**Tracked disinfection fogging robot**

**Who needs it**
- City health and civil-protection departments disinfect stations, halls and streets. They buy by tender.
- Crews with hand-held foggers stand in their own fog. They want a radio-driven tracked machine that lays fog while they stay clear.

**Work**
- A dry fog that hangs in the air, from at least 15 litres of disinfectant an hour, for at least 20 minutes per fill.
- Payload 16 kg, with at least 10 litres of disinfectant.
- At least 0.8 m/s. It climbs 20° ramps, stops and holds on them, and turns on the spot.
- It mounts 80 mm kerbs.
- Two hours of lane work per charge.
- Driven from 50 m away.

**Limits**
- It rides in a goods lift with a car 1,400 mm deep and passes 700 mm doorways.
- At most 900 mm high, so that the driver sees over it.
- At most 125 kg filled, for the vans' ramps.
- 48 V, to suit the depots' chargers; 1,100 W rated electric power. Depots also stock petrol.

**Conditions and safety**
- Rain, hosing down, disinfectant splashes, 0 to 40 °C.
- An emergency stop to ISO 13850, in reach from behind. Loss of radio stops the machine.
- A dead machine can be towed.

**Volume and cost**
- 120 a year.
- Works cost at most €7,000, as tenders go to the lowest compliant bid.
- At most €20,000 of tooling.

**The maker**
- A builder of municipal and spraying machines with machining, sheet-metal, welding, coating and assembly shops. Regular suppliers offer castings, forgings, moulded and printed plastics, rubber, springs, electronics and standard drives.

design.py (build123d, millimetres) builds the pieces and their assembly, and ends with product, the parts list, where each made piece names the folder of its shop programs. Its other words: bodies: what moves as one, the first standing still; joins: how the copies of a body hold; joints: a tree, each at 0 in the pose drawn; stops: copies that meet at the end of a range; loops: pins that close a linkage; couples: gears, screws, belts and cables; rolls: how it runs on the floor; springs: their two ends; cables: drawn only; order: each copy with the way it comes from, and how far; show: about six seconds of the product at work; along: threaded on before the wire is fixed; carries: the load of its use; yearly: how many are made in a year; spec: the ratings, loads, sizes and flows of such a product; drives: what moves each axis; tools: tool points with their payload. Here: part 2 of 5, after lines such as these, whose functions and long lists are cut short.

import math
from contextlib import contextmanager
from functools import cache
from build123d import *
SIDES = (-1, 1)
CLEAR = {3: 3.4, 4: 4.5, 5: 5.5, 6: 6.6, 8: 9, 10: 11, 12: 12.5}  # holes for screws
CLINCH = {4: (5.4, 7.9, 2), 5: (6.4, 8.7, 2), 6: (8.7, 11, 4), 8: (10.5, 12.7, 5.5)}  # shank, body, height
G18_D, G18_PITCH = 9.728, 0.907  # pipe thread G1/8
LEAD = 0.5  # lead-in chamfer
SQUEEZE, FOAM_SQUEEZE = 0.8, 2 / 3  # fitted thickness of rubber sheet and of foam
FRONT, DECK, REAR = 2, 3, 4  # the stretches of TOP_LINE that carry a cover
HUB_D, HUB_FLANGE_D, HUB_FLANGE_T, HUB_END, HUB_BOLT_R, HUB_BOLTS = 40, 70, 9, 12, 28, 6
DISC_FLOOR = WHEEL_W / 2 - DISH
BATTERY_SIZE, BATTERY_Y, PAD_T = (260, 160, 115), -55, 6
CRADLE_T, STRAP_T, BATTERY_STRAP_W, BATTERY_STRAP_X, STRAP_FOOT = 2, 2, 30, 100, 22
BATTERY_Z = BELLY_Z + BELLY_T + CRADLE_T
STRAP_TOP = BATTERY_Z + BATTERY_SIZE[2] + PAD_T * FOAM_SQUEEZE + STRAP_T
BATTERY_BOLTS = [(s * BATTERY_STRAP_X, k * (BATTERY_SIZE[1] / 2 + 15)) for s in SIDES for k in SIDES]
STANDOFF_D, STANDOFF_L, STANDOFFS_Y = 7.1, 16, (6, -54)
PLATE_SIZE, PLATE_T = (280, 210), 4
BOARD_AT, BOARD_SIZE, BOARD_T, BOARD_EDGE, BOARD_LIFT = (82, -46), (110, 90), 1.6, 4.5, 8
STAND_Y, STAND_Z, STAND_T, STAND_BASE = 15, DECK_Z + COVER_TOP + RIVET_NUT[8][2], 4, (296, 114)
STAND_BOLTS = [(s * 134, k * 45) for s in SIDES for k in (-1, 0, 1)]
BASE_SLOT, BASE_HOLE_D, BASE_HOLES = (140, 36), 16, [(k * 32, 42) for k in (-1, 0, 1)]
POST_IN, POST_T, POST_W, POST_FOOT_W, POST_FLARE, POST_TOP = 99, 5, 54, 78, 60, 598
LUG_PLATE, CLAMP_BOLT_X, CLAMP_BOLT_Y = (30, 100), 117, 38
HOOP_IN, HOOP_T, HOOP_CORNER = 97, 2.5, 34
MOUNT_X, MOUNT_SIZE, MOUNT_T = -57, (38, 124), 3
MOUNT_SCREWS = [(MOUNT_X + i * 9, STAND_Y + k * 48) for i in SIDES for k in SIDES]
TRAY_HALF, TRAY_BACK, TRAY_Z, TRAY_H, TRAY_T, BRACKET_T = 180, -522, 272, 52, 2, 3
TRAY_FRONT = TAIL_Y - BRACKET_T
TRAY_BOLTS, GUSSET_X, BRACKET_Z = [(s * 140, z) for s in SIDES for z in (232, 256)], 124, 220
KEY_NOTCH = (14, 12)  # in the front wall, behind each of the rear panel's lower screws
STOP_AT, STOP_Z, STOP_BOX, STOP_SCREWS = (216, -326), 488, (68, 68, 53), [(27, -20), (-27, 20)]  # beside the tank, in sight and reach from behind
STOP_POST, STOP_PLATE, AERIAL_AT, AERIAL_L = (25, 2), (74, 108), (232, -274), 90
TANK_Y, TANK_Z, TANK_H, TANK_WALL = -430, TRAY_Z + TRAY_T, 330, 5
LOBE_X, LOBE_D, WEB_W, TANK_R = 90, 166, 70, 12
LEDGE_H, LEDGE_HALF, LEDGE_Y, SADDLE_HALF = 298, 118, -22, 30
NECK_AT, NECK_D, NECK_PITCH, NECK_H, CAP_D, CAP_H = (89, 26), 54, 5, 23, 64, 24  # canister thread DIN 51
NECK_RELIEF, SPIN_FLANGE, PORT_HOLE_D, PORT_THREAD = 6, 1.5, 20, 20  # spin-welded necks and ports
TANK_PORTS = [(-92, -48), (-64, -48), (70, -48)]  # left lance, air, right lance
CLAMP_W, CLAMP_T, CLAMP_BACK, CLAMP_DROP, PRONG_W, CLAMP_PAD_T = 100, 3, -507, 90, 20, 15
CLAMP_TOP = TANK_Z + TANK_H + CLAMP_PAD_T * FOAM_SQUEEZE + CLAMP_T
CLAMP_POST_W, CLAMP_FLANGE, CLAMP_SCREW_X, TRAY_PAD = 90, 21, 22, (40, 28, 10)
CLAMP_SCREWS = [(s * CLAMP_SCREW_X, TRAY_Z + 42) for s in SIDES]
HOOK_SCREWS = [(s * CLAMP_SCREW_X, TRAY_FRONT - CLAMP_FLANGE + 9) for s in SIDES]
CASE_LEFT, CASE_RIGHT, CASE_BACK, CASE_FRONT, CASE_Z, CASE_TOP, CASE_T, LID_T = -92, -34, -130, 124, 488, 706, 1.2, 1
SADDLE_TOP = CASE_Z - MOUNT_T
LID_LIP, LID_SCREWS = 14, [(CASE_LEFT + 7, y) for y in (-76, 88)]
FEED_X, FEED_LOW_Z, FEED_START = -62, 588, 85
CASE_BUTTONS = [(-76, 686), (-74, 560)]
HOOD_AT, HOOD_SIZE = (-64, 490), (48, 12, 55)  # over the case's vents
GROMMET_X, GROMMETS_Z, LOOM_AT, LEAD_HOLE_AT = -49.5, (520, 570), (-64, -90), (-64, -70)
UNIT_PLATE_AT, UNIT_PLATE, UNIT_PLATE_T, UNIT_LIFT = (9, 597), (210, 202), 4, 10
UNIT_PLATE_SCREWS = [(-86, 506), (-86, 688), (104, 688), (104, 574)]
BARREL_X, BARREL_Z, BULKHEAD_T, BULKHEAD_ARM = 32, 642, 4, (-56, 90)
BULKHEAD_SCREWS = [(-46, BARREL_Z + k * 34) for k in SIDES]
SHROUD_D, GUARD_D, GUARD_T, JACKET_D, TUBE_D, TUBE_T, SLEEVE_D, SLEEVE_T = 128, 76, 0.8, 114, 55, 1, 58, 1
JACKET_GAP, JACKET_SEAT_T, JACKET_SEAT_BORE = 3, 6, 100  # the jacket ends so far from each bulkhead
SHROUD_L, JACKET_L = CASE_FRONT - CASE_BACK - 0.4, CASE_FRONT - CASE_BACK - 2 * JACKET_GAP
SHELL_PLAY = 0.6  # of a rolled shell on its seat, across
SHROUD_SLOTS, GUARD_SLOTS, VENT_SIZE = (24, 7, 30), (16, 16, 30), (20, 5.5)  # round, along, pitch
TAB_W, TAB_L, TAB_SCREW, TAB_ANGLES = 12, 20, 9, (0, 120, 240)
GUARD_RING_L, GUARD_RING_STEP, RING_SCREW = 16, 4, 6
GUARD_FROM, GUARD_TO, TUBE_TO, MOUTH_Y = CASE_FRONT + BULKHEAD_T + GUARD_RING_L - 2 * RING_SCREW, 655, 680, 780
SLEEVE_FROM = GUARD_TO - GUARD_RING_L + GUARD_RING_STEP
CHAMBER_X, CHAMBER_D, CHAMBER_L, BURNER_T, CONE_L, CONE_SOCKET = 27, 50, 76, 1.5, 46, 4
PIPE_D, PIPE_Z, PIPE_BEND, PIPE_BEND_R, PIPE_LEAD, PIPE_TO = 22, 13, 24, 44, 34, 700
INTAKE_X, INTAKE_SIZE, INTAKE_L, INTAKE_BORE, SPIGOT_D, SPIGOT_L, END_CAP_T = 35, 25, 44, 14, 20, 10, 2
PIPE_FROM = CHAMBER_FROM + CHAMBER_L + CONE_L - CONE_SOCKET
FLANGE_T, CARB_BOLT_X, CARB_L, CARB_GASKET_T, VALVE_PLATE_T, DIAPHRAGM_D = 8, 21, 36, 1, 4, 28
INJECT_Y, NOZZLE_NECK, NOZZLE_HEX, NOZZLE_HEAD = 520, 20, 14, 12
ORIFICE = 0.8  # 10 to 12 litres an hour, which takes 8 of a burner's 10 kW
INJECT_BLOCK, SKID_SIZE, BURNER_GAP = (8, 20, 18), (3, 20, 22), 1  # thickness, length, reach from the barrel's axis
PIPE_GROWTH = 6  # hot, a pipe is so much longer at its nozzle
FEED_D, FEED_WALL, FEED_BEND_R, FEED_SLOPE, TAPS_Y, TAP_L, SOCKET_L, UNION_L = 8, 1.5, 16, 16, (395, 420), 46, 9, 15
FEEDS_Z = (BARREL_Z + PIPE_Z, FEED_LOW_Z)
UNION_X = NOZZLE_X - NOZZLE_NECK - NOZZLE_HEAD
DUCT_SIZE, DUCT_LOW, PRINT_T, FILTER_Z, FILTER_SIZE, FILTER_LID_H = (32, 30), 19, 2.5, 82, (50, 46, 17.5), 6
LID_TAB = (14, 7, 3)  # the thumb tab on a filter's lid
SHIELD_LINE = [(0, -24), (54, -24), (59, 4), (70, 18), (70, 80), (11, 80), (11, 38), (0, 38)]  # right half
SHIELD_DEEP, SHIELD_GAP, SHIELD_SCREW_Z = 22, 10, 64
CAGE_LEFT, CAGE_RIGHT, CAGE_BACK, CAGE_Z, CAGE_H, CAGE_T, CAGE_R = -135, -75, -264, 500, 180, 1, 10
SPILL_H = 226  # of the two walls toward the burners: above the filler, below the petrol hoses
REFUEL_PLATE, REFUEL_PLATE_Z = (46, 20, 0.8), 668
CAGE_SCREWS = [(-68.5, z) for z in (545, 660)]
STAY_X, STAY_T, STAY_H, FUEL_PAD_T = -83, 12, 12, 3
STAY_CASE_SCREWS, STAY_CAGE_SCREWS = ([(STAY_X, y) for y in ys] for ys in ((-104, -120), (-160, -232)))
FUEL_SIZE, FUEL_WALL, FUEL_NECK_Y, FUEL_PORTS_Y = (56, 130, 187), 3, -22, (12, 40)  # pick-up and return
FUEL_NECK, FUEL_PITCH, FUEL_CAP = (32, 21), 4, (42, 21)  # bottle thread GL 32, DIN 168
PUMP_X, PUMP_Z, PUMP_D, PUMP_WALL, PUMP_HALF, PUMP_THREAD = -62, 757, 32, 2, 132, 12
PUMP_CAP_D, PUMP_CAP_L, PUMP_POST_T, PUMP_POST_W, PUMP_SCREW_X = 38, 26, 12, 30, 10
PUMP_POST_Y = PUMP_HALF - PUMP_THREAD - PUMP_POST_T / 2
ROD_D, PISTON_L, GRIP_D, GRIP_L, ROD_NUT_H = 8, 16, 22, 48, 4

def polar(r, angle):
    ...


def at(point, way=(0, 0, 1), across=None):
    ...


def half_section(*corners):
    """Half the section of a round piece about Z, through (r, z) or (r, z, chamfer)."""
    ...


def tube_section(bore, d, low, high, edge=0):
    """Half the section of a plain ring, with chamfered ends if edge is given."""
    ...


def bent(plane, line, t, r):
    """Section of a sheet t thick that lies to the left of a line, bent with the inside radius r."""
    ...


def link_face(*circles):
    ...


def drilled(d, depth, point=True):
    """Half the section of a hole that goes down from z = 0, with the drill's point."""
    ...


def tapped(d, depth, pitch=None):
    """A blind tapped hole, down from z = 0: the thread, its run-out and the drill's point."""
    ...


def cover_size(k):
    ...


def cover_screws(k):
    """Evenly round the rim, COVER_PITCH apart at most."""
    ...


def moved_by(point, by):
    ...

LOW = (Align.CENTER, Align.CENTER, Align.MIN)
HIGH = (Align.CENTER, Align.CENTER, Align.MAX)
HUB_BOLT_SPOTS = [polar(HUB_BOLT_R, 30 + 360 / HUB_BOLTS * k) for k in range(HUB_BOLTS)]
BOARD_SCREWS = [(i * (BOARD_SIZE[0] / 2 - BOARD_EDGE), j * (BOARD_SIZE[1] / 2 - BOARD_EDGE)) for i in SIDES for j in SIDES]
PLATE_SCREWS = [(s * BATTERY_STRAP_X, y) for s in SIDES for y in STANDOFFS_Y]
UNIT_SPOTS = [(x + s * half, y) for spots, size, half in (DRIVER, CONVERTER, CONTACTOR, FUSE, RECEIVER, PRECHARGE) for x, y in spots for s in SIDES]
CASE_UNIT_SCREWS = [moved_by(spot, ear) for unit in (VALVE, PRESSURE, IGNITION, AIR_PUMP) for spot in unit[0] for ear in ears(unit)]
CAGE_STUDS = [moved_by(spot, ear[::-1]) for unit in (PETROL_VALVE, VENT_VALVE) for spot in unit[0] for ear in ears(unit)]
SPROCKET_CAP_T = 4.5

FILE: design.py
@cache
def make_sprocket_cap():
    top = DISC_FLOOR + SPROCKET_CAP_T
    with BuildPart() as cap:
        revolve(half_section((CLEAR[8] / 2, HUB_END), (HUB_D / 2 - 0.04, HUB_END, 1), (HUB_D / 2 - 0.04, DISC_FLOOR), (HUB_FLANGE_D / 2, DISC_FLOOR), (HUB_FLANGE_D / 2, top, 1), (12, top, LEAD), (12, HUB_END + 10), (CLEAR[8] / 2, HUB_END + 10)))
        with Locations(HUB_BOLT_SPOTS):
            Hole(CLEAR[6] / 2, top)
    return cap.part


# Battery bay: places count from the battery's middle


def make_battery_cradle():
    half = BATTERY_SIZE[0] / 2 + CRADLE_T + 2
    with BuildPart() as cradle:
        extrude(bent(Plane.XZ, [(-half, 30), (-half, 0), (half, 0), (half, 30)], CRADLE_T, CRADLE_T), amount=BATTERY_SIZE[1] / 2 + STRAP_T + STRAP_FOOT + 1, both=True)
        with Locations(BATTERY_BOLTS):
            Hole(CLEAR[6] / 2, CRADLE_T)
    return cradle.part


@cache
def make_battery_strap():
    leg, high = BATTERY_SIZE[1] / 2 + 0.5, STRAP_TOP - STRAP_T - BATTERY_Z
    line = [(-leg - STRAP_T - STRAP_FOOT, 0), (-leg, 0), (-leg, high), (leg, high), (leg, 0), (leg + STRAP_T + STRAP_FOOT, 0)]
    with BuildPart() as strap:
        extrude(bent(Plane.YZ, line, STRAP_T, STRAP_T), amount=BATTERY_STRAP_W / 2, both=True)
        with Locations([(0, y) for x, y in BATTERY_BOLTS[:2]]):
            Hole(CLEAR[6] / 2, STRAP_T)
        with Locations([(0, y, high) for y in STANDOFFS_Y]):
            Hole(STANDOFF_D / 2, STRAP_T)
    return strap.part


@cache
def make_battery_pad():
    with BuildPart() as pad:
        with BuildSketch():
            RectangleRounded(BATTERY_STRAP_W, BATTERY_SIZE[1] - 10, 3)
        extrude(amount=PAD_T)
    return pad.part


def make_electronics_plate():
    with BuildPart() as plate:
        with BuildSketch():
            RectangleRounded(*PLATE_SIZE, 6)
            with Locations(PLATE_SCREWS):
                Circle(CLEAR[4] / 2, mode=Mode.SUBTRACT)
            with Locations(UNIT_SPOTS):
                Circle(4 / 2, mode=Mode.SUBTRACT)  # M4
            with Locations([moved_by(BOARD_AT, spot) for spot in BOARD_SCREWS]):
                Circle(3 / 2, mode=Mode.SUBTRACT)  # M3
        extrude(amount=PLATE_T)
    return plate.part


def make_control_board():
    with BuildPart() as board:
        with BuildSketch():
            Rectangle(*BOARD_SIZE)
            with Locations(BOARD_SCREWS):
                Circle(3.2 / 2, mode=Mode.SUBTRACT)
        extrude(amount=BOARD_T)
    return board.part


# Stand


def make_stand_base():
    with BuildPart() as base:
        with BuildSketch():
            RectangleRounded(*STAND_BASE, 10)
            SlotOverall(*BASE_SLOT, mode=Mode.SUBTRACT)
            with Locations(BASE_HOLES):
                Circle(BASE_HOLE_D / 2, mode=Mode.SUBTRACT)
            with Locations([(s * MOUNT_X, MOUNT_SCREWS[0][1]) for s in SIDES]):
                SlotOverall(MOUNT_SIZE[0], BASE_HOLE_D, mode=Mode.SUBTRACT)  # a driver reaches the fogger's screws through it
            with Locations(STAND_BOLTS):
                Circle(CLEAR[8] / 2, mode=Mode.SUBTRACT)
        extrude(amount=STAND_T)
    return base.part


@cache
def make_post():
    half = [(POST_FOOT_W / 2, 0), (POST_FOOT_W / 2, 18), (POST_W / 2, POST_FLARE), (POST_W / 2, POST_TOP - STAND_Z - STAND_T)]
    with BuildPart() as post:
        with BuildSketch():
            Polygon(*half, *[(-y, z) for y, z in half[::-1]])
        extrude(amount=POST_T / 2, both=True)
    return post.part


@cache
def make_post_lug():
    with BuildPart() as lug:
        with BuildSketch():
            with Locations((POST_IN + LUG_PLATE[0] / 2, 0)):
                RectangleRounded(*LUG_PLATE, 6)
            with Locations([(CLAMP_BOLT_X, s * CLAMP_BOLT_Y) for s in SIDES]):
                Circle(CLEAR[6] / 2, mode=Mode.SUBTRACT)
        extrude(amount=POST_T)
    return lug.part


def mount_outline():
    with BuildSketch() as outline:
        with Locations((MOUNT_X, STAND_Y)):
            RectangleRounded(*MOUNT_SIZE, 6)
        with Locations(MOUNT_SCREWS):
            Circle(CLEAR[6] / 2, mode=Mode.SUBTRACT)
    return outline.sketch


def make_saddle():
    with BuildPart() as saddle:
        with BuildSketch():
            with Locations((0, STAND_Y)):
                Rectangle(2 * POST_IN, POST_W - 8)
            add(mount_outline())
        extrude(amount=STAND_T)
    return saddle.part


def make_mount_plate():
    """It lifts the fogger's case off the saddle, so that the case's lid can slide."""
    with BuildPart() as plate:
        extrude(mount_outline(), amount=MOUNT_T)
    return plate.part


def make_barrel_rest():
    high = BARREL_Z - SADDLE_TOP
    with BuildPart() as rest:
        with BuildSketch():
            Polygon((-30, 0), (30, 0), (50, high - 44), (-50, high - 44))
            with Locations((0, high)):
                Circle(SHROUD_D / 2, mode=Mode.SUBTRACT)
            with Locations((0, 45)):
                Circle(20, mode=Mode.SUBTRACT)
        extrude(amount=STAND_T / 2, both=True)
    return rest.part


HOOP_LINER_T, HOOP_FOOT = 6, POST_TOP + POST_T
HOOP_UNDER = CASE_TOP + HOOP_LINER_T * FOAM_SQUEEZE


def make_hoop():
    toe, wing = POST_IN + LUG_PLATE[0], HOOP_IN + 2 * HOOP_T + 4
    line = [(-toe, HOOP_FOOT), (-HOOP_IN, HOOP_FOOT), (-HOOP_IN, HOOP_UNDER), (HOOP_IN - HOOP_CORNER, HOOP_UNDER), (HOOP_IN, HOOP_UNDER - HOOP_CORNER), (HOOP_IN, HOOP_FOOT), (toe, HOOP_FOOT)]
    with BuildPart() as hoop:
        extrude(bent(Plane.XZ, line, HOOP_T, HOOP_T), amount=POST_W / 2, both=True)
        with BuildSketch(Plane.XY.offset(HOOP_FOOT)):
            with GridLocations(toe + wing, 0, 2, 1):
                RectangleRounded(toe - wing, LUG_PLATE[1], 6)
            with GridLocations(2 * CLAMP_BOLT_X, 2 * CLAMP_BOLT_Y, 2, 2):
                Circle(CLEAR[6] / 2, mode=Mode.SUBTRACT)
        extrude(amount=HOOP_T)
    return hoop.part


def make_hoop_liner():
    with BuildPart() as liner:
        with BuildSketch():
            with Locations((-14, 0)):
                RectangleRounded(124, POST_W - 4, 3)
        extrude(amount=HOOP_LINER_T)
    return liner.part


# Tray and solution tank


def make_tray():
    top, edge, middle, length = TRAY_Z + TRAY_H, 2 * TRAY_T, (TRAY_BACK + TRAY_FRONT) / 2, TRAY_FRONT - TRAY_BACK
    with BuildPart() as tray:
        extrude(bent(Plane.YZ, [(TRAY_BACK, top), (TRAY_BACK, TRAY_Z), (TRAY_FRONT, TRAY_Z), (TRAY_FRONT, top)], TRAY_T, TRAY_T), amount=TRAY_HALF - edge, both=True)
        extrude(bent(Plane.XZ.offset(-middle), [(-TRAY_HALF, top), (-TRAY_HALF, TRAY_Z), (TRAY_HALF, TRAY_Z), (TRAY_HALF, top)], TRAY_T, TRAY_T), amount=length / 2 - edge, both=True)
        with Locations([(s * (TRAY_HALF - TRAY_T / 2), middle, top) for s in SIDES]):  # the side walls close the corners
            Box(TRAY_T, length, TRAY_H - edge, align=HIGH)
        with BuildSketch(Plane.XZ.offset(-TRAY_BACK)):
            with Locations([(46 * (k + row % 2 / 2), TRAY_Z + 14 + 9.5 * row) for row in range(4) for k in range(-3, 4 - row % 2)]):
                SlotOverall(24, 5)
        extrude(amount=-TRAY_T, mode=Mode.SUBTRACT)
        with BuildSketch(Plane.YZ):
            with Locations([(middle + s * 42, TRAY_Z + 27) for s in SIDES]):
                RectangleRounded(50, 24, 6)
            with Locations([(middle, TRAY_Z + z) for z in (18, 36)]):
                SlotOverall(22, 9)
        extrude(amount=TRAY_HALF, both=True, mode=Mode.SUBTRACT)
        with Locations([at((x, TRAY_FRONT, z), (0, 1, 0)) for x, z in CLAMP_SCREWS]):
            Hole(CLINCH[6][0] / 2, TRAY_T)
        with Locations([(s * LOBE_X, TANK_Y, TANK_Z) for s in SIDES]):
            Hole(45, TRAY_T)  # drains
        with BuildSketch(Plane.XZ.offset(-TRAY_FRONT)):
            with Locations([(x, top) for x, y in cover_screws(REAR) if y > cover_size(REAR)[1] / 4]):
                SlotOverall(2 * KEY_NOTCH[1], KEY_NOTCH[0], 90)
        extrude(amount=TRAY_T, mode=Mode.SUBTRACT)
    return tray.part


STOP_POST_FROM = TRAY_Z + 3 * TRAY_T
STOP_POST_L = STOP_Z - BRACKET_T - STOP_POST_FROM


def make_stop_post():
    size, wall = STOP_POST
    with BuildPart() as post:
        with BuildSketch():
            RectangleRounded(size, size, 2 * wall)
            RectangleRounded(size - 2 * wall, size - 2 * wall, wall, mode=Mode.SUBTRACT)
        extrude(amount=STOP_POST_L)
    return post.part


def make_stop_plate():
    with BuildPart() as plate:
        with BuildSketch():
            with Locations((TRAY_HALF - 2, TRAY_FRONT - STOP_POST[0] - 2)):
                RectangleRounded(*STOP_PLATE, 6, align=(Align.MIN, Align.MIN))
            with Locations([moved_by(STOP_AT, spot) for spot in STOP_SCREWS]):
                Circle(CLEAR[4] / 2, mode=Mode.SUBTRACT)
            with Locations(AERIAL_AT):
                Circle(12.2 / 2, mode=Mode.SUBTRACT)
        extrude(amount=BRACKET_T)
    return plate.part


def make_tray_back():
    with BuildPart() as back:
        with BuildSketch():
            with Locations((0, BRACKET_Z)):
                RectangleRounded(2 * TRAY_BOLTS[-1][0] + 32, TRAY_Z + 16 - BRACKET_Z, 6, align=(Align.CENTER, Align.MIN))
            with Locations((0, (BRACKET_Z + TRAY_Z) / 2)):
                SlotOverall(170, 28, mode=Mode.SUBTRACT)
            with Locations(TRAY_BOLTS):
                Circle(CLEAR[8] / 2, mode=Mode.SUBTRACT)
        extrude(amount=BRACKET_T)
    return back.part


@cache
def make_tray_gusset():
    with BuildPart() as gusset:
        with BuildSketch():
            Polygon((TRAY_FRONT, TRAY_Z), (TRAY_BACK + 14, TRAY_Z), (TRAY_BACK + 14, TRAY_Z - 6), (TRAY_FRONT - 15, BRACKET_Z + 6), (TRAY_FRONT, BRACKET_Z + 6))
        extrude(amount=BRACKET_T / 2, both=True)
    return gusset.part


def closed_tank():
    """Two lobes and a web, with a ledge for the hose fittings, as it leaves the mould."""
    crown_from = LEDGE_H - 3 * TANK_R
    with BuildSketch() as plan:
        with GridLocations(2 * LOBE_X, 0, 2, 1):
            Circle(LOBE_D / 2)
        Rectangle(2 * LOBE_X, WEB_W)
        fillet([v for v in plan.vertices() if abs(v.X) < LOBE_X], 14)
    with BuildSketch(Plane.XY.offset(crown_from)) as crown:
        with Locations((LOBE_X, 0)):
            Circle(LOBE_D / 2)
        Polygon((0, -LOBE_D), (LEDGE_HALF, -LOBE_D), (LEDGE_HALF, LEDGE_Y), (SADDLE_HALF, LEDGE_Y), (SADDLE_HALF, LOBE_D), (0, LOBE_D), mode=Mode.SUBTRACT)
        fillet([v for v in crown.vertices() if v.X < LEDGE_HALF + TANK_R], 18)
    with BuildPart() as shoulder:
        extrude(crown.sketch, amount=TANK_H - crown_from)
        fillet(shoulder.edges().group_by(Axis.Z)[-1], TANK_R)
    with BuildPart() as body:
        extrude(plan.sketch, amount=LEDGE_H)
        fillet(body.edges().group_by(Axis.Z)[0] + body.edges().group_by(Axis.Z)[-1], TANK_R)
        split(bisect_by=Plane.YZ)
        add(shoulder.part)
        mirror(about=Plane.YZ)
    return body.part


def make_solution_tank():
    cavity = offset(closed_tank(), -TANK_WALL)
    with BuildPart() as tank:
        add(closed_tank())
        with Locations([(s * NECK_AT[0], NECK_AT[1], TANK_H) for s in SIDES]):
            Hole(neck_hole(NECK_D) / 2, TANK_WALL + 1)
        with Locations([(*spot, LEDGE_H) for spot in TANK_PORTS]):
            Hole(PORT_HOLE_D / 2, TANK_WALL + 1)
        add(cavity, mode=Mode.SUBTRACT)
    return tank.part


def neck_hole(d):
    return d - 4


def threaded_neck(d, flange_d, high):
    """Its spigot and flange are spin-welded into a tank's top. The cap's thread is left plain, at its major diameter"""
    spigot, bore, thread_from = neck_hole(d) / 2 - 0.1, d / 2 - 5, SPIN_FLANGE + NECK_RELIEF
    with BuildPart() as neck:
        revolve(half_section((bore, -5), (spigot, -5, LEAD), (spigot, 0), (flange_d / 2, 0), (flange_d / 2, SPIN_FLANGE), (spigot, SPIN_FLANGE), (spigot, thread_from), (d / 2, thread_from), (d / 2, high, 1.5), (bore, high)))
    return neck.part


@cache
def make_tank_neck():
    return threaded_neck(NECK_D, NECK_D + 6, NECK_H)


@cache
def make_tank_port():
    spigot, flange, low = PORT_HOLE_D / 2 - 0.1, PORT_HOLE_D / 2 + 2.5, SPIN_FLANGE - PORT_THREAD
    with BuildPart() as port:
        revolve(half_section((G18_D / 2, low), (spigot, low, LEAD), (spigot, 0), (flange, 0), (flange, SPIN_FLANGE), (G18_D / 2, SPIN_FLANGE)))  # G1/8
    return port.part


def make_clamp_post():
    top = CLAMP_TOP - CLAMP_T
    line = [(TRAY_FRONT + CLAMP_T, TRAY_Z + 20), (TRAY_FRONT + CLAMP_T, top), (TRAY_FRONT - CLAMP_FLANGE, top)]
    with BuildPart() as post:
        extrude(bent(Plane.YZ, line, CLAMP_T, CLAMP_T), amount=CLAMP_POST_W / 2, both=True)
        with Locations([at((x, TRAY_FRONT + CLAMP_T, z), (0, 1, 0)) for x, z in CLAMP_SCREWS]):
            Hole(CLEAR[6] / 2, CLAMP_T)
        with Locations([(*spot, top) for spot in HOOK_SCREWS]):
            Hole(CLINCH[6][0] / 2, CLAMP_T)
    return post.part


def make_tank_clamp():
    """With its two screws out, the tank lifts from the tray."""
    line = [(TRAY_FRONT, CLAMP_TOP), (CLAMP_BACK, CLAMP_TOP), (CLAMP_BACK, CLAMP_TOP - CLAMP_DROP)]
    with BuildPart() as clamp:
        extrude(bent(Plane.YZ, line, CLAMP_T, 2 * CLAMP_T), amount=CLAMP_W / 2, both=True)
        with BuildSketch(Plane.XZ.offset(-CLAMP_BACK)):  # the hook: two prongs and two rungs
            with Locations((0, CLAMP_TOP - 46)):
                RectangleRounded(CLAMP_W - 2 * PRONG_W, CLAMP_DROP, 5, align=(Align.CENTER, Align.MAX))
            with Locations((0, CLAMP_TOP - 28)):
                RectangleRounded(CLAMP_W - 2 * PRONG_W, 12, 4)
        extrude(amount=-CLAMP_T, mode=Mode.SUBTRACT)
        with Locations([(*spot, CLAMP_TOP) for spot in HOOK_SCREWS]):
            Hole(CLEAR[6] / 2, CLAMP_T)
    return clamp.part


@cache
def make_tray_pad():
    with BuildPart() as pad:
        with BuildSketch():
            RectangleRounded(*TRAY_PAD[:2], 4)
        extrude(amount=TRAY_PAD[2])
    return pad.part


def make_clamp_pad():
    with BuildPart() as pad:
        with BuildSketch():
            RectangleRounded(CLAMP_W, 60, 5)
        extrude(amount=CLAMP_PAD_T)
    return pad.part


# Fogger: case, fuel tank and starting pump


def make_fogger_case():
    edge, length, high = 2 * CASE_T, CASE_FRONT - CASE_BACK, CASE_TOP - CASE_Z
    mid_y, mid_z, wall = (CASE_FRONT + CASE_BACK) / 2, (CASE_TOP + CASE_Z) / 2, CASE_RIGHT - CASE_LEFT - edge
    with BuildPart() as case:
        extrude(bent(Plane.XY.offset(mid_z), [(CASE_LEFT, CASE_BACK), (CASE_RIGHT, CASE_BACK), (CASE_RIGHT, CASE_FRONT), (CASE_LEFT, CASE_FRONT)], CASE_T, CASE_T), amount=high / 2 - edge, both=True)
        extrude(bent(Plane.XZ.offset(-mid_y), [(CASE_LEFT, CASE_Z), (CASE_RIGHT, CASE_Z), (CASE_RIGHT, CASE_TOP), (CASE_LEFT, CASE_TOP)], CASE_T, CASE_T), amount=length / 2 - edge, both=True)
        with Locations([(CASE_LEFT + wall / 2, mid_y, mid_z + s * (high - CASE_T) / 2) for s in SIDES]):  # floor and roof close the corners
            Box(wall, length, CASE_T)
        with BuildSketch(Plane.YZ.offset(CASE_RIGHT)):
            with Locations(UNIT_PLATE_SCREWS):
                Circle(STANDOFF_D / 2)
        extrude(amount=-CASE_T, mode=Mode.SUBTRACT)
        with BuildSketch(Plane.XZ.offset(-CASE_FRONT)):
            with Locations(BULKHEAD_SCREWS):
                Circle(CLINCH[5][0] / 2)
            with Locations(CASE_BUTTONS):
                Circle(12.2 / 2)
            with Locations([(FEED_X - 5, z) for z in FEEDS_Z]):
                SlotCenterToCenter(10, FEED_D + 0.5)
            with Locations((CASE_LEFT + wall / 2, CASE_Z + 30)):
                with GridLocations(16, 16, 3, 3):
                    Circle(4)  # vents
        extrude(amount=CASE_T, mode=Mode.SUBTRACT)
        with BuildSketch(Plane.XZ.offset(-CASE_BACK)):
            for spots, d in ((BULKHEAD_SCREWS, CLINCH[5][0]), (CAGE_SCREWS, CLINCH[4][0]), ([(GROMMET_X, z) for z in GROMMETS_Z], 20)):
                with Locations(spots):
                    Circle(d / 2)
        extrude(amount=-CASE_T, mode=Mode.SUBTRACT)
        with BuildSketch(Plane.XY.offset(CASE_Z)):
            for spots, d in ((MOUNT_SCREWS, CLINCH[6][0]), (LID_SCREWS, CLINCH[4][0]), (STAY_CASE_SCREWS, CLINCH[5][0]), ([LOOM_AT], 20.2)):
                with Locations(spots):
                    Circle(d / 2)
            with Locations(PUMP_SCREWS):
                Circle(9 / 2)  # drains, through which the pump's screws are driven
        extrude(amount=CASE_T, mode=Mode.SUBTRACT)
        with BuildSketch(Plane.XY.offset(CASE_TOP)):
            for spots, d in ((PUMP_SCREWS, CLEAR[4]), (LID_SCREWS, CLINCH[4][0]), ([LEAD_HOLE_AT], 20)):
                with Locations(spots):
                    Circle(d / 2)
        extrude(amount=-CASE_T, mode=Mode.SUBTRACT)
    return case.part


PUMP_SCREWS = [(PUMP_X + i * PUMP_SCREW_X, j * PUMP_POST_Y) for i in SIDES for j in SIDES]
STAY_FRONT, STAY_BACK = STAY_CASE_SCREWS[0][1] + 8, STAY_CAGE_SCREWS[-1][1] - 10


def make_unit_plate():
    with BuildPart() as plate:
        with BuildSketch():
            with Locations(UNIT_PLATE_AT):
                RectangleRounded(*UNIT_PLATE, 5)
            with Locations(UNIT_PLATE_SCREWS):
                Circle(CLEAR[4] / 2, mode=Mode.SUBTRACT)
            with Locations(CASE_UNIT_SCREWS):
                Circle(4 / 2, mode=Mode.SUBTRACT)  # M4
        extrude(amount=UNIT_PLATE_T)
    return plate.part


def make_vent_hood():
    """Open below. It keeps a hose's jet out of the case's vents."""
    wide, deep, high = HOOD_SIZE
    with BuildPart() as hood:
        extrude(bent(Plane.YZ, [(deep, 0), (deep, high), (0, high)], CASE_T, CASE_T), amount=wide / 2, both=True)
        with Locations([(s * (wide - CASE_T) / 2, 0, 0) for s in SIDES]):  # cheeks
            Box(CASE_T, deep - CASE_T, high - CASE_T, align=(Align.CENTER, Align.MIN, Align.MIN))
    return hood.part


def make_case_lid():
    """It slides off forward, inside the stand's post."""
    low, high, face, lip = CASE_Z - LID_T, CASE_TOP + LID_T, CASE_LEFT - 2 * LID_T, CASE_LEFT + LID_LIP
    with BuildPart() as lid:
        extrude(bent(Plane.XZ.offset(-(CASE_FRONT + CASE_BACK) / 2), [(lip, high), (face, high), (face, low), (lip, low)], LID_T, LID_T), amount=(CASE_FRONT - CASE_BACK) / 2 - 0.5, both=True)
        with Locations((face, STAY_FRONT + 4, low)):  # room for the cage's stay
            Box(2 * LID_LIP, STAY_FRONT + 4 - CASE_BACK, 4 * LID_T, align=(Align.MIN, Align.MAX, Align.MIN), mode=Mode.SUBTRACT)
        with Locations([(x, y, z) for x, y in LID_SCREWS for z in (low, high)]):
            Hole(CLEAR[4] / 2, LID_T)
    return lid.part


CAGE_MIDDLE = ((CAGE_LEFT + CAGE_RIGHT) / 2, (CASE_BACK + CAGE_BACK) / 2)


def make_fuel_cage():
    line = [(CAGE_SCREWS[0][0] + 6.5, CASE_BACK), (CAGE_LEFT, CASE_BACK), (CAGE_LEFT, CAGE_BACK), (CAGE_RIGHT, CAGE_BACK)]
    with BuildPart() as cage:
        extrude(bent(Plane.XY.offset(CAGE_Z), line, CAGE_T, CAGE_R), amount=CAGE_H)
        flat_from = CAGE_LEFT + CAGE_R + CAGE_T
        with BuildSketch(Plane.XZ.offset(-CASE_BACK)):  # the front wall rises above the filler
            with Locations((flat_from, CAGE_Z + CAGE_H)):
                Rectangle(line[0][0] - flat_from, SPILL_H - CAGE_H, align=(Align.MIN, Align.MIN))
        extrude(amount=CAGE_T)
        with BuildSketch(Plane.YZ.offset(CAGE_LEFT)):
            for s in SIDES:
                with Locations([(CAGE_MIDDLE[1] + s * 29, CAGE_Z + 24 + 16.5 * k) for k in range(9)]):
                    SlotOverall(42, 5, s * 30)
            with Locations((CAGE_MIDDLE[1], CAGE_Z + CAGE_H - 42)):
                SlotOverall(48, 8, 90)  # shows the petrol's level
        extrude(amount=CAGE_T, mode=Mode.SUBTRACT)
        with BuildSketch(Plane.XZ.offset(-CAGE_BACK)):
            with Locations([(CAGE_MIDDLE[0] + 5, CAGE_Z + 30 + 24 * k) for k in range(6)]):
                SlotOverall(34, 9)
        extrude(amount=-CAGE_T, mode=Mode.SUBTRACT)
        with Locations([at((x, CASE_BACK, z), (0, 1, 0)) for x, z in CAGE_SCREWS]):
            Hole(CLEAR[4] / 2, CAGE_T)
    return cage.part


def make_refuelling_plate():
    """Engraved: refuel only with the burners off and cold."""
    with BuildPart() as plate:
        with BuildSketch():
            RectangleRounded(*REFUEL_PLATE[:2], 2)
        extrude(amount=REFUEL_PLATE[2])
    return plate.part


def make_cage_floor():
    with BuildPart() as floor:
        extrude(bent(Plane.XZ.offset(-CAGE_MIDDLE[1]), [(CAGE_LEFT + CAGE_T, CAGE_Z), (CAGE_RIGHT, CAGE_Z), (CAGE_RIGHT, CAGE_Z + SPILL_H)], CAGE_T, CAGE_T), amount=(CASE_BACK - CAGE_BACK) / 2 - CAGE_T, both=True)
        fillet(floor.edges().filter_by(Axis.Z).group_by(Axis.X)[0], CAGE_R + 0.2)
        with Locations([(*spot, CAGE_Z) for spot in STAY_CAGE_SCREWS]):
            Hole(CLEAR[5] / 2, CAGE_T)
        with Locations([side_view(CAGE_RIGHT, spot) for spot in CAGE_STUDS]):
            Hole(4 / 2, CAGE_T)  # flush clinch studs M4
    return floor.part


def make_cage_stay():
    """It ties the cage's floor to the case's."""
    under = CASE_Z - STAY_H
    with BuildPart() as stay:
        with BuildSketch():
            Polygon((STAY_FRONT, under), (STAY_FRONT, CASE_Z), (CASE_BACK - 1, CASE_Z), (CASE_BACK - 1, CAGE_Z), (STAY_BACK, CAGE_Z), (STAY_BACK, CASE_Z), (CASE_BACK - 22, CASE_Z), (CASE_BACK - 10, under))
        extrude(amount=STAY_T / 2, both=True)
        for spots, z, d in ((STAY_CASE_SCREWS, CASE_Z, CLEAR[5]), (STAY_CAGE_SCREWS, CAGE_Z, 5)):  # M5 under the cage
            with Locations([at((y, z, 0), (0, 1, 0)) for x, y in spots]):
                Hole(d / 2, 2 * STAY_H)
    return stay.part


def make_fuel_tank_pad():
    with BuildPart() as pad:
        with BuildSketch():
            RectangleRounded(FUEL_SIZE[0] - 2 * CAGE_R - 4, FUEL_SIZE[1] - 2 * CAGE_R, 4)
        extrude(amount=FUEL_PAD_T)
    return pad.part


def closed_fuel_tank():
    with BuildPart() as body:
        Box(*FUEL_SIZE, align=LOW)
        fillet(body.edges(), CAGE_R)
    return body.part


FUEL_HOLES = [(FUEL_NECK_Y, neck_hole(FUEL_NECK[0])), *((y, PORT_HOLE_D) for y in FUEL_PORTS_Y)]


def make_fuel_tank():
    cavity = offset(closed_fuel_tank(), -FUEL_WALL)
    with BuildPart() as tank:
        add(closed_fuel_tank())
        for y, d in FUEL_HOLES:
            with Locations((0, y, FUEL_SIZE[2])):
                Hole(d / 2, FUEL_WALL + 1)
        add(cavity, mode=Mode.SUBTRACT)
    return tank.part


def make_fuel_neck():
    return threaded_neck(FUEL_NECK[0], FUEL_NECK[0] + 4, FUEL_NECK[1])


@cache
def make_pump_post():
    low = CASE_TOP - PUMP_Z
    with BuildPart() as post:
        with BuildSketch():
            Circle(PUMP_CAP_D / 2 + 0.5)
            Rectangle(PUMP_POST_W, -low, align=(Align.CENTER, Align.MAX))
            Circle(PUMP_D / 2 + 0.2, mode=Mode.SUBTRACT)
            with Locations((0, low + 18)):
                SlotOverall(20, 10, 90, mode=Mode.SUBTRACT)
        extrude(amount=PUMP_POST_T / 2, both=True)
        with Locations([at((s * PUMP_SCREW_X, low, 0), (0, -1, 0)) for s in SIDES]):
            add(tapped(4, 11), mode=Mode.SUBTRACT)
    return post.part


PUMP_BORE, PUMP_PITCH, PUMP_RELIEF, PUMP_VENT_D = PUMP_D - 2 * PUMP_WALL, 1, 3, 3


def make_pump_barrel():
    with BuildPart() as barrel:
        revolve(tube_section(PUMP_BORE, PUMP_D, -PUMP_HALF, PUMP_HALF, 0.6))  # M32 x 1 on both ends
    return barrel.part


def pump_cap(hole):
    core, floor = PUMP_D / 2 - PUMP_PITCH / 2, PUMP_THREAD + PUMP_RELIEF
    with BuildPart() as cap:
        revolve(half_section((PUMP_D / 2, 0), (PUMP_CAP_D / 2, 0, LEAD), (PUMP_CAP_D / 2, PUMP_CAP_L, 3), (hole / 2, PUMP_CAP_L), (hole / 2, floor), (core, floor), (core, PUMP_THREAD), (PUMP_D / 2, PUMP_THREAD)))  # M32 x 1
    return cap.part


def make_pump_guide_cap():
    with BuildPart() as cap:
        add(pump_cap(ROD_D + 0.2))
        with PolarLocations(11, 2):
            Hole(PUMP_VENT_D / 2, PUMP_CAP_L)  # air inlets
    return cap.part


def make_pump_end_cap():
    return pump_cap(G18_D)


GRIP_Y = PUMP_HALF - PUMP_THREAD + PUMP_CAP_L + ROD_NUT_H
ROD_FROM, ROD_TO, ROD_THREAD = -PUMP_HALF + 1, GRIP_Y + PISTON_L, PISTON_L + ROD_NUT_H
PUMP_STROKE = PUMP_HALF + PUMP_RELIEF - ROD_FROM - ROD_THREAD


def make_pump_rod():
    with BuildPart() as rod:
        Cylinder(ROD_D / 2, ROD_TO - ROD_FROM, align=LOW)  # M8 on both ends
        chamfer(rod.edges().filter_by(GeomType.CIRCLE), 0.8)
    return rod.part


PISTON_CUP, PISTON_GROOVE = (20, PUMP_BORE, 5), (2.5, 8.5)  # a U-cup, whose lip lets air in on the way back; start and end of its groove


def make_pump_piston():
    groove_d, (low, high), land, lip = PISTON_CUP[0], PISTON_GROOVE, PUMP_BORE / 2 - 0.2, PUMP_BORE / 2 - 2
    with BuildPart() as piston:
        revolve(half_section((ROD_D / 2, 0), (lip, 0, LEAD), (lip, high), (land, high), (land, PISTON_L, LEAD), (ROD_D / 2, PISTON_L)))  # M8
        revolve(tube_section(groove_d, PUMP_BORE, low, high), mode=Mode.SUBTRACT)
    return piston.part


def make_pump_grip():
    with BuildPart() as grip:
        Cylinder(GRIP_D / 2, GRIP_L, align=LOW)
        fillet(grip.edges().group_by(Axis.Z)[-1], 7)
        chamfer(grip.edges().group_by(Axis.Z)[0], 1)
        with Locations(at((0, 0, 0), (0, 0, -1))):
            add(tapped(8, PISTON_L + 2), mode=Mode.SUBTRACT)
    return grip.part


# Fogger: barrel. Bulkheads lie with X to the right, Y up and Z toward the tail; round pieces run forward along Z, X to the right.

TAB_R = (SHROUD_D - SHELL_PLAY) / 2 - GUARD_T


def bulkhead(way):
    """A disc with an arm to the case, and three tabs toward +Z or -Z for the shroud."""
    root, back = TAB_R - 2 * BULKHEAD_T - 2, -way * BULKHEAD_T
    line = [(root - 2, back), (TAB_R, back), (TAB_R, back + way * TAB_L)][::way]
    with BuildPart() as tab:
        extrude(bent(Plane.XZ, line, BULKHEAD_T, BULKHEAD_T), amount=TAB_W / 2, both=True)
        with Locations(at((TAB_R, 0, way * TAB_SCREW), (1, 0, 0))):
            Hole(4 / 2, BULKHEAD_T)  # M4
    with BuildPart() as plate:
        with BuildSketch():
            Circle(SHROUD_D / 2)
            with Locations((BULKHEAD_ARM[0] - BARREL_X, 0)):
                RectangleRounded(SHROUD_D / 2, BULKHEAD_ARM[1], 6, align=(Align.MIN, Align.CENTER))
            with PolarLocations(root + 10, len(TAB_ANGLES)):
                Rectangle(20, TAB_W + 5, mode=Mode.SUBTRACT)
            with Locations([(x - BARREL_X, z - BARREL_Z) for x, z in BULKHEAD_SCREWS]):
                Circle(CLEAR[5] / 2, mode=Mode.SUBTRACT)
        extrude(amount=back)
        with PolarLocations(0, len(TAB_ANGLES)):
            add(tab.part)
    return plate.part


def make_front_bulkhead():
    with BuildPart() as plate:
        add(bulkhead(1))
        Hole(TUBE_D / 2 + 0.1, BULKHEAD_T)
    return plate.part


def make_rear_bulkhead():
    with BuildPart() as plate:
        add(bulkhead(-1))
        with GridLocations(2 * INTAKE_X, 0, 2, 1):
            Box(INTAKE_SIZE + 0.3, INTAKE_SIZE + 0.3, 2 * BULKHEAD_T, mode=Mode.SUBTRACT)
        Hole(18, BULKHEAD_T)  # cooling air, which the jets draw through jacket and barrel
        with Locations([polar(38, a + half) for a in (60, 90, 120) for half in (0, 180)]):
            Hole(7, BULKHEAD_T)
    return plate.part


def jacket_ring(play):
    with BuildPart() as ring:
        with BuildSketch():
            Circle((JACKET_D - play) / 2 - GUARD_T)
            Circle(JACKET_SEAT_BORE / 2, mode=Mode.SUBTRACT)
        extrude(amount=JACKET_SEAT_T)
    return ring.part


def make_jacket_flange():
    """On the front bulkhead. The jacket is welded to it."""
    return jacket_ring(0.1)


def make_jacket_seat():
    """On the rear bulkhead. The jacket slides on it as it grows."""
    return jacket_ring(SHELL_PLAY)


NOZZLE_ANGLE = math.degrees(math.asin(PIPE_Z / (GUARD_D / 2)))
NOZZLE_HOLE_D, NOZZLE_HOLE_Y = 20, INJECT_Y + PIPE_GROWTH / 2
SEAM_ANGLE = 90  # of the rolled shells, at the underside


def vent_spots(slots, length):
    """(angle, z) of a guard's staggered slots."""
    around, along, pitch = slots
    first = (length - (along - 0.5) * pitch) / 2
    return [(SEAM_ANGLE + 360 * (i + 0.5) / around, first + (k + i % 2 / 2) * pitch) for i in range(around) for k in range(along)]


SHROUD_VENTS = vent_spots(SHROUD_SLOTS, SHROUD_L)
SHROUD_HOLES = [(a, z, CLEAR[4]) for a in TAB_ANGLES for z in (TAB_SCREW - 0.2, SHROUD_L - TAB_SCREW + 0.2)]
GUARD_L = GUARD_TO - GUARD_FROM
GUARD_HOLES = [(a, z, CLEAR[4]) for a in TAB_ANGLES for z in (RING_SCREW, GUARD_L - RING_SCREW)] + [(180 + s * NOZZLE_ANGLE, NOZZLE_HOLE_Y - GUARD_FROM, NOZZLE_HOLE_D) for s in SIDES]

GUARD_VENTS = [(a, z) for a, z in vent_spots(GUARD_SLOTS, GUARD_L) if abs(a - 180) > 45 or abs(z - NOZZLE_HOLE_Y + GUARD_FROM) > 23]


def on_round(d, angle, z):
    """A place on a cylinder about Z: its X runs along the axis, its Z outward."""
    return at((*polar(d / 2, angle), z), (*polar(1, angle), 0), (0, 0, 1))


def guard(d, length, vents, holes):
    with BuildPart() as punch:
        with BuildSketch():
            SlotOverall(*VENT_SIZE)
        extrude(amount=2 * GUARD_T, both=True)
    with BuildPart() as shell:
        revolve(tube_section(d - 2 * GUARD_T, d, 0, length))
        with Locations([on_round(d, a, z) for a, z in vents]):
            add(punch.part, mode=Mode.SUBTRACT)
        for a, z, hole in holes:
            with Locations(on_round(d, a, z)):
                Hole(hole / 2, 3 * GUARD_T)
    return shell.part


def make_chamber_shroud():
    return guard(SHROUD_D, SHROUD_L, SHROUD_VENTS, SHROUD_HOLES)


def make_barrel_guard():
    return guard(GUARD_D, GUARD_L, GUARD_VENTS, GUARD_HOLES)


def make_cooling_jacket():
    with BuildPart() as jacket:
        revolve(tube_section(JACKET_D - 2 * GUARD_T, JACKET_D, 0, JACKET_L))
    return jacket.part


TUBE_HOLES = [(180 + s * math.degrees(math.asin(PIPE_Z / (TUBE_D / 2))), NOZZLE_HOLE_Y - CASE_FRONT) for s in SIDES]


def make_barrel_tube():
    with BuildPart() as tube:
        revolve(tube_section(TUBE_D - 2 * TUBE_T, TUBE_D, 0, TUBE_TO - CASE_FRONT))
        with Locations([on_round(TUBE_D, a, z) for a, z in TUBE_HOLES]):
            Hole(NOZZLE_HOLE_D / 2, 3 * TUBE_T)
    return tube.part


GUARD_RING_D = GUARD_D - 2 * GUARD_T - SHELL_PLAY


@cache
def make_guard_ring():
    """The rear one is welded on; the hot tube slides in the front one."""
    bore, socket = TUBE_D / 2 + 0.25, (SLEEVE_D + SHELL_PLAY) / 2
    with BuildPart() as ring:
        revolve(half_section((bore, 0), (GUARD_RING_D / 2, 0, LEAD), (GUARD_RING_D / 2, GUARD_RING_L, LEAD), (socket, GUARD_RING_L, LEAD), (socket, GUARD_RING_STEP), (bore, GUARD_RING_STEP)))
        with Locations([on_round(GUARD_RING_D, a, GUARD_RING_L - RING_SCREW) for a in TAB_ANGLES]):
            Hole(4 / 2, 9)  # M4
    return ring.part


def make_outlet_sleeve():
    with BuildPart() as sleeve:
        revolve(tube_section(SLEEVE_D - 2 * SLEEVE_T, SLEEVE_D, 0, MOUTH_Y - SLEEVE_FROM))
    return sleeve.part


# Fogger: burners


@cache
def make_chamber():
    with BuildPart() as chamber:
        revolve(tube_section(CHAMBER_D - 2 * BURNER_T, CHAMBER_D, 0, CHAMBER_L))
    return chamber.part


@cache
def make_chamber_cap():
    with BuildPart() as cap:
        with BuildSketch():
            Circle(CHAMBER_D / 2)
            with Locations((INTAKE_X - CHAMBER_X, 0)):
                Circle(SPIGOT_D / 2 + 0.1, mode=Mode.SUBTRACT)
        extrude(amount=END_CAP_T)
    return cap.part


@cache
def make_chamber_cone():
    spigot, throat, neck = CHAMBER_D / 2 - BURNER_T - 0.1, PIPE_D / 2 - BURNER_T, CONE_L - CONE_SOCKET
    with BuildPart() as cone:
        revolve(half_section((spigot - 2, -3), (spigot, -3, LEAD), (spigot, 0), (CHAMBER_D / 2, 0), (CHAMBER_D / 2, 6), (PIPE_D / 2 + 2, neck - 2), (PIPE_D / 2 + 2, CONE_L),
                             (PIPE_D / 2 + 0.1, CONE_L), (PIPE_D / 2 + 0.1, neck), (throat, neck), (throat, neck - 2), (spigot - 2, 5)))
    return cone.part


def dogleg(offset, angle, r):
    """The straight between two opposite bends that shift a pipe by offset, and how far all three reach."""
    a = math.radians(angle)
    straight = (offset - 2 * r * (1 - math.cos(a))) / math.sin(a)
    return straight, straight * math.cos(a) + 2 * r * math.sin(a)


def dogleg_path(lead, toward, angle, r, length):
    """A line along Y with a dogleg after lead that shifts it by the vector toward."""
    bite = r * math.tan(math.radians(angle / 2))
    reach = dogleg(toward.length, angle, r)[1]
    with BuildLine() as path:
        FilletPolyline((0, 0, 0), (0, lead + bite, 0), toward + Vector(0, lead + reach - bite, 0), toward + Vector(0, length, 0), radius=r)
    return path.wire()


def pipe(path, d, wall):
    with BuildPart() as tube:
        with BuildSketch(Plane(path @ 0, z_dir=path % 0)):
            Circle(d / 2)
            Circle(d / 2 - wall, mode=Mode.SUBTRACT)
        sweep(path=path)
    return tube.part


def resonator_shift(side):
    return Vector(-side * CHAMBER_X, 0, -side * PIPE_Z)


def resonator(side):
    """From the chamber on that side, the left one up and the right one down into the barrel."""
    shift = resonator_shift(side)
    with BuildPart() as tube:
        add(pipe(dogleg_path(PIPE_LEAD, shift, PIPE_BEND, PIPE_BEND_R, PIPE_TO - PIPE_FROM), PIPE_D, BURNER_T))
        with Locations(at(shift + Vector(-PIPE_D / 2, INJECT_Y - PIPE_FROM, 0), (-1, 0, 0))):
            Hole(4 / 2, 2 * BURNER_T)  # takes the nozzle's tip
    return tube.part


def make_upper_resonator():
    return resonator(-1)


def make_lower_resonator():
    return resonator(1)


def beside_pipe(size):
    """Y runs from the barrel's axis toward the pipe."""
    _, long, reach = size
    with BuildSketch() as outline:
        with Locations((0, reach)):
            Rectangle(long, reach - BURNER_GAP / 2, align=(Align.CENTER, Align.MAX))
    return outline.sketch


@cache
def make_injector_block():
    with BuildPart() as block:
        extrude(beside_pipe(INJECT_BLOCK), amount=INJECT_BLOCK[0])
        with Locations((0, PIPE_Z)):
            Hole(6 / 2, INJECT_BLOCK[0])  # M6
    return block.part


@cache
def make_pipe_skid():
    """With the injector block, it keeps its pipe off the barrel's wall."""
    with BuildPart() as skid:
        extrude(beside_pipe(SKID_SIZE), amount=SKID_SIZE[0])
    return skid.part


NOZZLE_TIP, NOZZLE_MOUTH, NOZZLE_RELIEF = INJECT_BLOCK[0] + 4, (2, 7), (4.6, 2)  # diameter and length of the last two


@cache
def make_metering_nozzle():
    top, thread, relief_r, relief = NOZZLE_NECK + NOZZLE_HEAD, INJECT_BLOCK[0] - 1, NOZZLE_RELIEF[0] / 2, NOZZLE_RELIEF[1]
    with BuildPart() as nozzle:
        revolve(half_section((0, -NOZZLE_TIP), (1.9, -NOZZLE_TIP, 0.3), (1.9, -thread), (3, -thread, 0.6), (3, -relief), (relief_r, -relief), (relief_r, 0), (4.5, 0), (4.5, NOZZLE_NECK), (0, NOZZLE_NECK)))  # M6
        with BuildSketch(Plane.XY.offset(NOZZLE_NECK)):
            RegularPolygon(NOZZLE_HEX / 2, 6, major_radius=False)
        extrude(amount=NOZZLE_HEAD)
        with Locations((0, 0, top)):
            add(tapped(G18_D, 8, G18_PITCH), mode=Mode.SUBTRACT)
        with Locations((0, 0, top)):
            add(revolve(drilled(3, top - 1), mode=Mode.PRIVATE), mode=Mode.SUBTRACT)
        with Locations(at((0, 0, -NOZZLE_TIP), (0, 0, -1))):
            add(revolve(drilled(*NOZZLE_MOUTH), mode=Mode.PRIVATE), mode=Mode.SUBTRACT)
        Hole(ORIFICE / 2, NOZZLE_TIP)
    return nozzle.part


@cache
def make_intake():
    with BuildPart() as intake:
        Box(INTAKE_SIZE, INTAKE_SIZE, INTAKE_L, align=HIGH)
        Cylinder(SPIGOT_D / 2, SPIGOT_L, align=LOW)
        chamfer(intake.edges().group_by(Axis.Z)[-1], LEAD)
        Hole(INTAKE_BORE / 2, INTAKE_L)
        with Locations(at((0, -INTAKE_SIZE / 2, -INTAKE_L / 2), (0, -1, 0))):
            Hole(10 / 2, INTAKE_SIZE / 2)  # M10 x 1, for the spark plug
    return intake.part


def carb_flange(bore, hole):
    with BuildSketch() as flange:
        add(link_face((CARB_BOLT_X, 0, 7), (0, 0, 19), (-CARB_BOLT_X, 0, 7), (0, 0, 19)))
        if bore:
            Circle(bore / 2, mode=Mode.SUBTRACT)
        with GridLocations(2 * CARB_BOLT_X, 0, 2, 1):
            Circle(hole / 2, mode=Mode.SUBTRACT)
    return flange.sketch


@cache
def make_intake_flange():
    with BuildPart() as flange:
        extrude(carb_flange(INTAKE_BORE, 5), amount=FLANGE_T)  # M5
    return flange.part


@cache
def make_carburettor_gasket():
    with BuildPart() as seal:
        extrude(carb_flange(INTAKE_BORE, CLEAR[5]), amount=CARB_GASKET_T)
    return seal.part


@cache
def make_valve_gasket():
    with BuildPart() as seal:
        extrude(carb_flange(DIAPHRAGM_D + 3, CLEAR[5]), amount=CARB_GASKET_T)
    return seal.part


@cache
def make_valve_plate():
    with BuildPart() as plate:
        extrude(carb_flange(4, CLEAR[5]), amount=VALVE_PLATE_T)  # M4 in the middle
        with PolarLocations(9.5, 6):
            Hole(5.5 / 2, VALVE_PLATE_T)
    return plate.part


DIAPHRAGM_T, KEEPER_T = 0.5, 3


@cache
def make_diaphragm():
    with BuildPart() as diaphragm:
        revolve(tube_section(4.2, DIAPHRAGM_D, 0, DIAPHRAGM_T))
    return diaphragm.part


@cache
def make_diaphragm_keeper():
    """Its coned face ends the diaphragm's lift."""
    with BuildPart() as keeper:
        revolve(half_section((2.1, 0), (4.5, 0), (11, 2), (11, KEEPER_T), (2.1, KEEPER_T)))
    return keeper.part


def make_upper_feed_pipe():
    return pipe(Wire([Edge.make_line((0, 0, 0), (0, feed_length(0), 0))]), FEED_D, FEED_WALL)


FEED_RISE, FEED_LEAD = BARREL_Z - PIPE_Z - FEED_LOW_Z, 68


def feed_length(k):
    return TAPS_Y[k] - TAP_L / 2 + SOCKET_L - FEED_START


def make_lower_feed_pipe():
    return pipe(dogleg_path(FEED_LEAD, Vector(0, 0, FEED_RISE), FEED_SLOPE, FEED_BEND_R, feed_length(1)), FEED_D, FEED_WALL)


def injector_legs(k):
    return INJECT_Y - TAPS_Y[k] - TAP_L / 2 + SOCKET_L, UNION_X - UNION_L + SOCKET_L - FEED_X


def injector_pipe(k):
    along, across = injector_legs(k)
    with BuildLine() as path:
        FilletPolyline((0, 0, 0), (0, along, 0), (across, along, 0), radius=FEED_BEND_R)
    return pipe(path.wire(), FEED_D, FEED_WALL)


def make_upper_injector_pipe():
    return injector_pipe(0)


def make_lower_injector_pipe():
    return injector_pipe(1)


# Fogger: air boxes, about the middle of the valve plate's rear face

FILTER_Y = -DUCT_SIZE[1] / 2
FILTER_POST_D, EAR_T = 11, 6


@cache
def make_air_box():
    wide, deep = DUCT_SIZE
    with BuildPart() as box:
        with BuildSketch(Plane.XY.offset(-DUCT_LOW)):
            with Locations((0, FILTER_Y)):
                RectangleRounded(wide, deep, 4)
        extrude(amount=DUCT_LOW + FILTER_Z)
        with BuildSketch(Plane.XY.offset(FILTER_Z)):
            with Locations((0, FILTER_Y)):
                RectangleRounded(*FILTER_SIZE[:2], 10)
        extrude(amount=FILTER_SIZE[2])
        chamfer(box.faces().filter_by(Plane.XY).filter_by_position(Axis.Z, FILTER_Z, FILTER_Z)[0].outer_wire().edges(), 2)
        add(extrude(Plane.XZ * carb_flange(0, CLEAR[5]), amount=EAR_T, mode=Mode.PRIVATE))
        with Locations(at((0, -deep, SHIELD_SCREW_Z), (0, -1, 0))):
            Cylinder(4.5, SHIELD_GAP, align=LOW)
        with Locations((0, FILTER_Y, PRINT_T - DUCT_LOW)):
            Box(wide - 2 * PRINT_T, deep - 2 * PRINT_T, DUCT_LOW + FILTER_Z + 1, align=LOW, mode=Mode.SUBTRACT)
        with BuildSketch(Plane.XY.offset(FILTER_Z + PRINT_T)):
            with Locations((0, FILTER_Y)):
                RectangleRounded(FILTER_SIZE[0] - 2 * PRINT_T, FILTER_SIZE[1] - 2 * PRINT_T, 10 - PRINT_T)
        extrude(amount=FILTER_SIZE[2], mode=Mode.SUBTRACT)
        with Locations((0, FILTER_Y, FILTER_Z + PRINT_T)):  # a rib across the duct carries the lid's post
            Box(wide, 3, 6, align=HIGH)
            Cylinder(FILTER_POST_D / 2, FILTER_SIZE[2] - PRINT_T, align=LOW)
        with Locations(at((0, 0, 0), (0, 1, 0))):
            Hole(13, PRINT_T + 1)
        with Locations((0, FILTER_Y, FILTER_Z + FILTER_SIZE[2]), at((0, -deep - SHIELD_GAP, SHIELD_SCREW_Z), (0, -1, 0))):
            Hole(2.8 / 2, 11)  # for tapping screws 3.5
    return box.part


FILTER_FOAM_T = FILTER_SIZE[2] - PRINT_T


@cache
def make_air_filter():
    with BuildPart() as foam:
        with BuildSketch():
            RectangleRounded(FILTER_SIZE[0] - 2 * PRINT_T, FILTER_SIZE[1] - 2 * PRINT_T, 10 - PRINT_T)
            Circle(FILTER_POST_D / 2 - 0.2, mode=Mode.SUBTRACT)
        extrude(amount=FILTER_FOAM_T)
    return foam.part


@cache
def make_filter_lid():
    wide, deep = FILTER_SIZE[0] + 0.6, FILTER_SIZE[1] + 0.6
    with BuildPart() as lid:
        with BuildSketch(Plane.XY.offset(-4)):
            RectangleRounded(wide + 4, deep + 4, 12)
        extrude(amount=FILTER_LID_H + 4)
        fillet(lid.edges().group_by(Axis.Z)[-1], 3)
        with BuildSketch():
            with Locations((0, deep / 2 + 2)):
                RectangleRounded(LID_TAB[0], 2 * LID_TAB[1], 3)
        extrude(amount=LID_TAB[2])
        with BuildSketch():
            RectangleRounded(wide, deep, 10)
        extrude(amount=-4, mode=Mode.SUBTRACT)
        with BuildSketch():
            RectangleRounded(wide - 2 * PRINT_T - 1, deep - 2 * PRINT_T - 1, 7)
            Circle(6, mode=Mode.SUBTRACT)
        extrude(amount=FILTER_LID_H - PRINT_T, mode=Mode.SUBTRACT)
        with BuildSketch():  # air inlets
            with GridLocations(28, 7.5, 2, 5):
                SlotOverall(12, 3.5)
        extrude(amount=FILTER_LID_H, mode=Mode.SUBTRACT)
        with Locations((0, 0, FILTER_LID_H)):
            CounterBoreHole(3.9 / 2, 4, 3, FILTER_LID_H)
    return lid.part


def make_carburettor_shield():
    """Its inner face lies on z = 0; the rim runs forward, along -Z."""
    with BuildSketch() as outline:
        Polygon(*SHIELD_LINE[1:-1], *[(-x, z) for x, z in SHIELD_LINE[-2:0:-1]])
        fillet(outline.vertices(), 10)
    with BuildPart() as shield:
        with BuildSketch(Plane.XY.offset(PRINT_T)):
            add(outline.sketch)
        extrude(amount=-SHIELD_DEEP)
        fillet(shield.edges().group_by(Axis.Z)[-1], 4)
        with BuildSketch():
            add(outline.sketch)
            offset(amount=-PRINT_T)
        extrude(amount=-SHIELD_DEEP, mode=Mode.SUBTRACT)
        with Locations([(s * INTAKE_X, FILTER_Z, 0.5 - SHIELD_GAP) for s in SIDES]):  # the ducts pass the rim
            Box(DUCT_SIZE[0] + 2, 20, SHIELD_DEEP, align=HIGH, mode=Mode.SUBTRACT)
        with BuildSketch():
            for s in SIDES:
                with Locations([(s * 54, z) for z in (26, 37, 48)], [(s * 40, z) for z in (-10, 1, 12)]):
                    SlotOverall(16, 4, s * 35)
                with Locations([(s * 24, z) for z in (22, 33, 44)], [(s * 14, z) for z in (-10, 1, 12)]):
                    SlotOverall(13, 4, -s * 35)
            with Locations([(s * INTAKE_X, SHIELD_SCREW_Z) for s in SIDES]):
                Circle(3.9 / 2)
        extrude(amount=PRINT_T, mode=Mode.SUBTRACT)
    return shield.part


# Bought parts, drawn simply to their sizes


def shank(d, length):
    return [(0, -length), (d / 2, -length, min(0.12 * d, 0.6)), (d / 2, 0)]


def with_socket(section, across, top, depth):
    with BuildPart() as screw:
        revolve(section)
        with BuildSketch(Plane.XY.offset(top)):
            RegularPolygon(across / 2, 6, major_radius=False)
        extrude(amount=-depth, mode=Mode.SUBTRACT)
    return screw.part


@cache
def make_cap_screw(d, length):
    head, key = {4: (7, 3), 5: (8.5, 4), 6: (10, 5), 8: (13, 6), 10: (16, 8)}[d]
    return with_socket(half_section(*shank(d, length), (head / 2, 0), (head / 2, d, 0.1 * d), (0, d)), key, d, 0.55 * d)


@cache
def make_button_screw(d, length):
    head, key = {3: (5.7, 2), 4: (7.6, 2.5), 5: (9.5, 3), 6: (10.5, 4), 8: (14, 5), 10: (17.5, 6)}[d]
    high = 0.55 * d
    with BuildSketch(Plane.XZ) as section:
        with BuildLine():
            Polyline((0.21 * head, high), (0, high), (0, -length), (0.4 * d, -length), (d / 2, 0.1 * d - length), (d / 2, 0), (head / 2, 0), (head / 2, 0.15 * high))
            RadiusArc((head / 2, 0.15 * high), (0.21 * head, high), -0.6 * head)
        make_face()
    return with_socket(section.sketch, key, high, 0.6 * high)


@cache
def make_countersunk_screw(d, length):
    return with_socket(half_section(*shank(d, length)[:2], (d / 2, -0.62 * d), (1.12 * d, 0), (0, 0)), 4, 0, 0.44 * d)


@cache
def make_tapping_screw(d, length):
    with BuildPart() as screw:
        revolve(half_section((0, -length), (0.1 * d, -length), (d / 2, 0.8 * d - length), (d / 2, 0), (0.94 * d, 0), (0.94 * d, 0.83 * d, 1.1), (0, 0.83 * d)))
        with Locations((0, 0, 0.83 * d)):
            Box(d, 0.7, 3, mode=Mode.SUBTRACT)
            Box(0.7, d, 3, mode=Mode.SUBTRACT)
    return screw.part


def hexagon(across, high, bore=0):
    with BuildPart() as nut:
        with BuildSketch():
            RegularPolygon(across / 2, 6, major_radius=False)
        extrude(amount=high)
        revolve(half_section((bore / 2, 0), (0.49 * across, 0), (0.6 * across, 0.06 * across), (0.6 * across, high - 0.06 * across), (0.49 * across, high), (bore / 2, high)), mode=Mode.INTERSECT)
    return nut.part


@cache
def make_hexagon_bolt(d, length):
    across, high = {8: (13, 5.3)}[d]
    with BuildPart() as bolt:
        add(hexagon(across, high))
        revolve(half_section(*shank(d, length), (0, 0)))
    return bolt.part


@cache
def make_nut(d, across, high):
    return hexagon(across, high, d)


@cache
def make_lock_nut(d, across, high, top):
    with BuildPart() as nut:
        add(hexagon(across, high, d))
        revolve(half_section((d / 2, high), (0.47 * across, high), (0.4 * across, top), (d / 2, top)))
    return nut.part


@cache
def make_ring(bore, d, high):
    """A washer, a clinch standoff or a die spring."""
    with BuildPart() as ring:
        revolve(tube_section(bore, d, 0, high))
    return ring.part


@cache
def make_clinch_nut(d):
    hole, body, high = CLINCH[d]
    neck = hole + 0.09 * (d == 8)  # over its knurl
    with BuildPart() as nut:
        revolve(half_section((d / 2, -0.9), (neck / 2, -0.9), (neck / 2, 0), (body / 2, 0), (body / 2, high), (d / 2, high)))
    return nut.part
